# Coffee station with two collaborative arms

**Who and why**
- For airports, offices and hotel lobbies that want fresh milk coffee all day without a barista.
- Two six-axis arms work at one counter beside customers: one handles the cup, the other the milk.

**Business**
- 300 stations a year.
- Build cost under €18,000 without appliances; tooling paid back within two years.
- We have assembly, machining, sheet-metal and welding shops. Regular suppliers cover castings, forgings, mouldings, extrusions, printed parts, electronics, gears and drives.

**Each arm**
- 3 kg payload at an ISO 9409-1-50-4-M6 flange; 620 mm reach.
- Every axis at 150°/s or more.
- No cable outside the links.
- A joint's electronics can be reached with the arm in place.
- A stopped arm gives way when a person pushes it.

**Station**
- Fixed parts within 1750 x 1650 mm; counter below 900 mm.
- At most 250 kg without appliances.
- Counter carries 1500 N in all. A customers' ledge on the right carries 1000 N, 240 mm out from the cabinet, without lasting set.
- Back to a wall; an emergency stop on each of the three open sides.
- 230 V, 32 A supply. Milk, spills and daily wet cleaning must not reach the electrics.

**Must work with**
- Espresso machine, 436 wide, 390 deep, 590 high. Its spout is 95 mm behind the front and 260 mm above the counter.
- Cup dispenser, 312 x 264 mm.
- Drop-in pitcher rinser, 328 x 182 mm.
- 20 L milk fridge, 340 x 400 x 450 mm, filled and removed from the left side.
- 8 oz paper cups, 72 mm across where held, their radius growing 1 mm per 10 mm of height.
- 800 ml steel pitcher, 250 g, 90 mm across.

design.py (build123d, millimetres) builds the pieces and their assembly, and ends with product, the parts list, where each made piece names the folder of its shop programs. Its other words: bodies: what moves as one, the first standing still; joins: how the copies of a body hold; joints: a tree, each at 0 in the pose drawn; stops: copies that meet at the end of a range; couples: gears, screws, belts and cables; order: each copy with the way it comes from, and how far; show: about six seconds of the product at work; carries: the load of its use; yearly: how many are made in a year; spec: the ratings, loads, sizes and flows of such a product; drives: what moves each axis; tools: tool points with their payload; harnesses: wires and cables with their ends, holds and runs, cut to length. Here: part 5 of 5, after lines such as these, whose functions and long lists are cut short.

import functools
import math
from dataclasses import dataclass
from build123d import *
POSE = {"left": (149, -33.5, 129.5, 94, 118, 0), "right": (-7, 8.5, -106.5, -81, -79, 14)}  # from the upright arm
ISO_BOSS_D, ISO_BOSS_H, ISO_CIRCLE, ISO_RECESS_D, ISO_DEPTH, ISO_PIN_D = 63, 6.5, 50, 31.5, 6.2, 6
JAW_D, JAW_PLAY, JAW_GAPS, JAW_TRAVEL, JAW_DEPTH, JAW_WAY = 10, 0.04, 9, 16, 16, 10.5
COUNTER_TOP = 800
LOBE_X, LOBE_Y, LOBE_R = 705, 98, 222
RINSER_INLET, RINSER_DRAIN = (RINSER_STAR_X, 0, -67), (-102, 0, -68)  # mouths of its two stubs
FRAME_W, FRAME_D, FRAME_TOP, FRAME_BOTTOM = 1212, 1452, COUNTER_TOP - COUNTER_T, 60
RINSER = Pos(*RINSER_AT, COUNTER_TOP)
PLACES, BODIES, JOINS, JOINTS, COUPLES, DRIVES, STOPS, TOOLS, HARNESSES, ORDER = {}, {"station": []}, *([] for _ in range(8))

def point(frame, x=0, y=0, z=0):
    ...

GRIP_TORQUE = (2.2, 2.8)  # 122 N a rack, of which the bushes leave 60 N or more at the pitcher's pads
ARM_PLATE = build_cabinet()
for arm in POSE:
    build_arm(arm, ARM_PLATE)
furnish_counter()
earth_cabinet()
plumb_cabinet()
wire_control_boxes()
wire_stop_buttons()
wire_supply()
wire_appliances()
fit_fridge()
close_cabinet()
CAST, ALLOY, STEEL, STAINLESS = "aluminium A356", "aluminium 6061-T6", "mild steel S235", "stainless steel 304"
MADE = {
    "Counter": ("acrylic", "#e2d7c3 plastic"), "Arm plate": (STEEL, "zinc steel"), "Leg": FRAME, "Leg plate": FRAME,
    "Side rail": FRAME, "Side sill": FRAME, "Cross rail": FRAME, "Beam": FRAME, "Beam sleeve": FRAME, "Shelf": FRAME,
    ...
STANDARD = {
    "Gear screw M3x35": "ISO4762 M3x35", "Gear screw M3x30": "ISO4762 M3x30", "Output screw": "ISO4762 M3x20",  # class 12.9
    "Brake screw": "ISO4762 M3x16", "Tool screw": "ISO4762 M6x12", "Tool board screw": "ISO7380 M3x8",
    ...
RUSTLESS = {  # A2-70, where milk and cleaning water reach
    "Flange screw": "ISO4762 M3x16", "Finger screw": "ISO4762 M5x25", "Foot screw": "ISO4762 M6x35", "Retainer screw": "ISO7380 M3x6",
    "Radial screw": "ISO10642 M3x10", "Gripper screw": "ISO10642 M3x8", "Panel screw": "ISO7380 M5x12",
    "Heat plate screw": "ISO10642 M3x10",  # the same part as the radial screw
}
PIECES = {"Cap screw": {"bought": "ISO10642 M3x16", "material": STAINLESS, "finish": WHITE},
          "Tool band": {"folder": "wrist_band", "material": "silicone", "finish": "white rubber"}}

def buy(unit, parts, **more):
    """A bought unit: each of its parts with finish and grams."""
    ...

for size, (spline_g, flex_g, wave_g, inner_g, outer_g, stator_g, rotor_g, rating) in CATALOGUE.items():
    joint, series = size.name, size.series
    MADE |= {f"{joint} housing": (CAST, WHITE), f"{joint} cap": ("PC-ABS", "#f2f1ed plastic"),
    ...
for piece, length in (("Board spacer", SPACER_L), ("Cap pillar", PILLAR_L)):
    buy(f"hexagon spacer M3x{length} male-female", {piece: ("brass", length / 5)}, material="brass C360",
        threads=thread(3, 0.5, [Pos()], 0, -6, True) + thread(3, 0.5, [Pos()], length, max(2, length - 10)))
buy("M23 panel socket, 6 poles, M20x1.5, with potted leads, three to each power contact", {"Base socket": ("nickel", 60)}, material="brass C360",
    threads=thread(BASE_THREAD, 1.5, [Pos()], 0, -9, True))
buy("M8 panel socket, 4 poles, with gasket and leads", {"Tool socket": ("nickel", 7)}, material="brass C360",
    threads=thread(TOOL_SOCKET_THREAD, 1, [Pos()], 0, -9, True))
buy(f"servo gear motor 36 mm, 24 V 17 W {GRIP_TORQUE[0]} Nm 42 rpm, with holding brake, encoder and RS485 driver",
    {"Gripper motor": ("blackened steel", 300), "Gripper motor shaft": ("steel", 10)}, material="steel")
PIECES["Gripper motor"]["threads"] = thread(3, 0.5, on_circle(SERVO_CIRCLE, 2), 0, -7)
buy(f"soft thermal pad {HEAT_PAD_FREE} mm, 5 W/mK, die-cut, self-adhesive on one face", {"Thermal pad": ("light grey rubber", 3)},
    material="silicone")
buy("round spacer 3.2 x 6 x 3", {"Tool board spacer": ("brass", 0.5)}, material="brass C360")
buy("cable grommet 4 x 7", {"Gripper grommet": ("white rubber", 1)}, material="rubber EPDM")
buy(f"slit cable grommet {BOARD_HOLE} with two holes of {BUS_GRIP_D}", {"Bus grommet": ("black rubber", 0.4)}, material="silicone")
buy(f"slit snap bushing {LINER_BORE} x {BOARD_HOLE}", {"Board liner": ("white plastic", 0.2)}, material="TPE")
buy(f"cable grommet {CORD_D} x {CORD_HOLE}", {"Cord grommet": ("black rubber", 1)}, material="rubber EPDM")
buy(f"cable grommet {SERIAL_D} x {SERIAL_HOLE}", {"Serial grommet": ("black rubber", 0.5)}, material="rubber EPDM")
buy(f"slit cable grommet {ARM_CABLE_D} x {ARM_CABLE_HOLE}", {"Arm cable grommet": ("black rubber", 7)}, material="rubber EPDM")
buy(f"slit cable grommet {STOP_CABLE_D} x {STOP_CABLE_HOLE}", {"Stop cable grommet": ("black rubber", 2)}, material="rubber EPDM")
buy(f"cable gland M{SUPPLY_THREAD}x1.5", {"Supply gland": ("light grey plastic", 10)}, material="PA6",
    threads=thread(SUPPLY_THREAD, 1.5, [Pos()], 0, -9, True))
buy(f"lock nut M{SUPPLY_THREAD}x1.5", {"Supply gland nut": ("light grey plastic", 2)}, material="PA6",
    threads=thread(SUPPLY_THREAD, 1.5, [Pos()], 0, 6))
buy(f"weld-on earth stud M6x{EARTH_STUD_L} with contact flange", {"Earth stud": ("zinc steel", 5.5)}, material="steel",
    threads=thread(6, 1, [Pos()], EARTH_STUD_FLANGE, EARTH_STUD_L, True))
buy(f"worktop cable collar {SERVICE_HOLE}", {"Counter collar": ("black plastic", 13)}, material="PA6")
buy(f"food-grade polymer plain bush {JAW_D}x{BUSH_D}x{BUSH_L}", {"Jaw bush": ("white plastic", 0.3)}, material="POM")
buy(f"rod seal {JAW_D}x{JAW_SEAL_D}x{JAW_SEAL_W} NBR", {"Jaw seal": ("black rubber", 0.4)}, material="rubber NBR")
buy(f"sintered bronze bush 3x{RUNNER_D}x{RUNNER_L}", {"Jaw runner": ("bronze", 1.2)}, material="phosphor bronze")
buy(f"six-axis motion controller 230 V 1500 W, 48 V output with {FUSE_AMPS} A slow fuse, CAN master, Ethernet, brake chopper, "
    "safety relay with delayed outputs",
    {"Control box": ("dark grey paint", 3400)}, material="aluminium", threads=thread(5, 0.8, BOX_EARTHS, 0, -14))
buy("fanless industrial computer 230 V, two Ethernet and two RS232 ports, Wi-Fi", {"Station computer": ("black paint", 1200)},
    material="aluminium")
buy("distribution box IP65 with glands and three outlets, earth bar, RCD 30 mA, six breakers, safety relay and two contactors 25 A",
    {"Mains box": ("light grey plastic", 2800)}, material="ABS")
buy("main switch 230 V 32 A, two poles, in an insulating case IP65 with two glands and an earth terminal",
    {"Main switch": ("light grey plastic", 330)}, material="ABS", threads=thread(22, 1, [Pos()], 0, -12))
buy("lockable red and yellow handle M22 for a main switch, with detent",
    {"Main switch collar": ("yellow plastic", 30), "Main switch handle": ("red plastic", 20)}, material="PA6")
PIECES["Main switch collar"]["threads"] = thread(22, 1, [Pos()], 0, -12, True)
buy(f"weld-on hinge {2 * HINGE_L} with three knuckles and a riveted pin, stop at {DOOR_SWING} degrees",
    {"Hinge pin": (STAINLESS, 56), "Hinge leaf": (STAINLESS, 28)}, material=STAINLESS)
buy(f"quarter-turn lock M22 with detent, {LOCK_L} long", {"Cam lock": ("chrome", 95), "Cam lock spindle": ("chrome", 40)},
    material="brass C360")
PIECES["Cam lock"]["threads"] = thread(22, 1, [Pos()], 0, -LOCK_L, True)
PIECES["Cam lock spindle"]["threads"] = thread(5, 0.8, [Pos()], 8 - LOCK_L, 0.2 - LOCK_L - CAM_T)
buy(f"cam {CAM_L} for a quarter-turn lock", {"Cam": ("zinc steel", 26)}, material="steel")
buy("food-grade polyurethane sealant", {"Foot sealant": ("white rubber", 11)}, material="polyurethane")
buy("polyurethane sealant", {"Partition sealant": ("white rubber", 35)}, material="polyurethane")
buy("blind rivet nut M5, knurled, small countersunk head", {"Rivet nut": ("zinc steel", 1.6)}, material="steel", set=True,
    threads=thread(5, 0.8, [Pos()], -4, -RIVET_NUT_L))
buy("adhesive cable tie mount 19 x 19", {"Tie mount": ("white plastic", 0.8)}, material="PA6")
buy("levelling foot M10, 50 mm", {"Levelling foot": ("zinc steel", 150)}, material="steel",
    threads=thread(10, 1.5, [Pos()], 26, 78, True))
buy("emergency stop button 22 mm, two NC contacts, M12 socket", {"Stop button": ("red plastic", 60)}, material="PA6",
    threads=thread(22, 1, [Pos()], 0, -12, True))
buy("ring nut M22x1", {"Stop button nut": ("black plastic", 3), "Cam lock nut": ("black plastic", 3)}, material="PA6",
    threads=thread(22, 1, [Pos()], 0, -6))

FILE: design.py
buy("drop-in pitcher rinser with star valve and drain", {"Rinser pan": (STAINLESS, 1300)}, material=STAINLESS)
buy("bean-to-cup espresso machine",
    {"Espresso machine": ("#17171a paint", 38000), "Espresso trim": (STAINLESS, 2500), "Espresso hood": (STAINLESS, 900),
     "Espresso spout": ("chrome", 400), "Espresso screen": ("#35558c plastic", 100), "Espresso gauge": ("#c3d2e8 plastic", 40),
     "Espresso button": ("chrome", 2), "Espresso key": ("chrome", 1), "Espresso round key": ("chrome", 0.3)}, prop=True)
buy("four-tube cup dispenser",
    {"Cup dispenser": ("#17171a paint", 11000), "Dispenser tray": (STAINLESS, 200), "Dispenser magazine": ("clear", 1350),
     "Dispenser lid": ("black plastic", 500)}, prop=True)
buy("milk fridge 20 L, 230 V 70 W, with thermostat and hose port", {"Milk fridge": ("#17171a paint", 15000)}, prop=True)
buy("tablet, 10.4 inch", {"Tablet": ("black plastic", 360), "Tablet screen": ("#8d97a6 plastic", 80), "Tablet rim": ("aluminium", 20)},
    prop=True)
buy("milk pitcher 800 ml", {"Milk pitcher": ("#e6e2da paint", 250)}, material=STAINLESS, prop=True)
buy("paper cup 8 oz", {"Paper cup": ("#d9cdb9 plastic", 9)}, material="card", prop=True)
PIECES |= {piece: {"folder": piece.lower().replace(" ", "_"), "material": material, "finish": finish}
           for piece, (material, finish) in MADE.items()}
PIECES |= {piece: {"bought": name} for piece, name in STANDARD.items()}
PIECES |= {piece: {"bought": name, "material": STAINLESS, "finish": STAINLESS} for piece, name in RUSTLESS.items()}

# A latte: the left arm's axes, the right arm's axes, seconds.
BEFORE_NICHE, MEETING, SERVING = (-53, 52.5, -39, 15.5, 4, 0), (-176.5, 18, -1.5, 18.5, 69.5, 0), (-157, 64.7, -10.4, 56.3, 35, 0)
UNDER_MILK = (-4.5, -14.5, 25.5, -6, 0.5, -14)
ROUTINE = [
    ((-17, 19.5, -21.5, 0, -8, 0), (-15, -2, 7, -12, 11, -14), 0.3),  # draw the cup from the dispenser
    (BEFORE_NICHE, UNDER_MILK, 0.4),  # the pitcher takes milk
    ((-33, 89.5, -103.5, -12, -12, 0), UNDER_MILK, 0.6),  # the cup takes coffee under the spout
    (BEFORE_NICHE, (-18.5, 15, 12, 10, 4.5, -14), 0.6),  # draw back
    ((-124, 19.5, -7.5, 14, 47, 0), (-103.5, 1, 26, 10.5, -0.5, -14), 0.8),  # swing to the front
    (MEETING, (-138.5, 2.5, 30.5, 16, -65.5, -14), 0.6),  # meet
    (MEETING, (-178, 12, 10.5, 5.5, -76, 16), 0.4),  # tilt
    (MEETING, (-175, 11, 3.5, -2.5, -79, 71), 0.5),  # pour
    ((-157, 56.5, -13, 45.5, 35, 0), (-178, 11, 15, 9, -76, 16), 0.5),  # part
    (SERVING, (-153, 18.5, -2.5, -1, -141, 76), 0.6),  # stand the cup on the disc
    (SERVING, (-202, -18.5, -9.5, -44.5, -142, 166), 0.8),  # turn the pitcher over
    (SERVING, (-202.2, -37.5, -19.4, -73.9, -141.8, 166), 0.4),  # rinse it, and let the cup go
]
SHOW = [{"move": {f"{side} J{k}": angle for side, pose in zip(POSE, poses) for k, angle in enumerate(pose, 1)}, "seconds": seconds}
        for *poses, seconds in ROUTINE]
SHOW[-1]["move"]["left gripper"] = 55

product = {
    "name": "Two-arm collaborative coffee station",
    "yearly": 300,
    "pieces": PIECES,
    "bodies": BODIES,
    "joins": JOINS,
    "joints": JOINTS,
    "stops": STOPS,
    "couples": COUPLES,
    "drives": DRIVES,
    "tools": TOOLS,
    "carries": [{"on": ["Counter-1"], "newtons": 1500}],  # the appliances, and someone who leans or perches on it
    "harnesses": HARNESSES,
    "order": ORDER,
    "show": SHOW,
    # Mass without the appliances, an estimate: two arms of 15 kg, grippers 2.4 kg, counter and cabinet 192.6 kg.
    "spec": {"grams": 225000, "volts": 48, "mates": [[tool["on"], f"PCD {ISO_CIRCLE}"] for tool in TOOLS],
             "loads": [{"on": "Counter-1", "newtons": 1000, "way": [0, 0, -1], "at": [FRAME_W / 2 + 240, LOBE_Y, COUNTER_TOP]}],
             "work": [{"drive": "right gripper", "by": "motor", "out": "right jaw A", "travel": JAW_TRAVEL, "newtons": 60,
                       "rated": 1000 * GRIP_TORQUE[0]}],
             "flows": [{"of": "water", "bar": 0, "bore": 8, "in": point(RINSER * Pos(RINSER_DRAIN), 0, 5, 22),
                        "out": point(RINSER * Pos(RINSER_DRAIN), 0, 5, 2)}]},
}
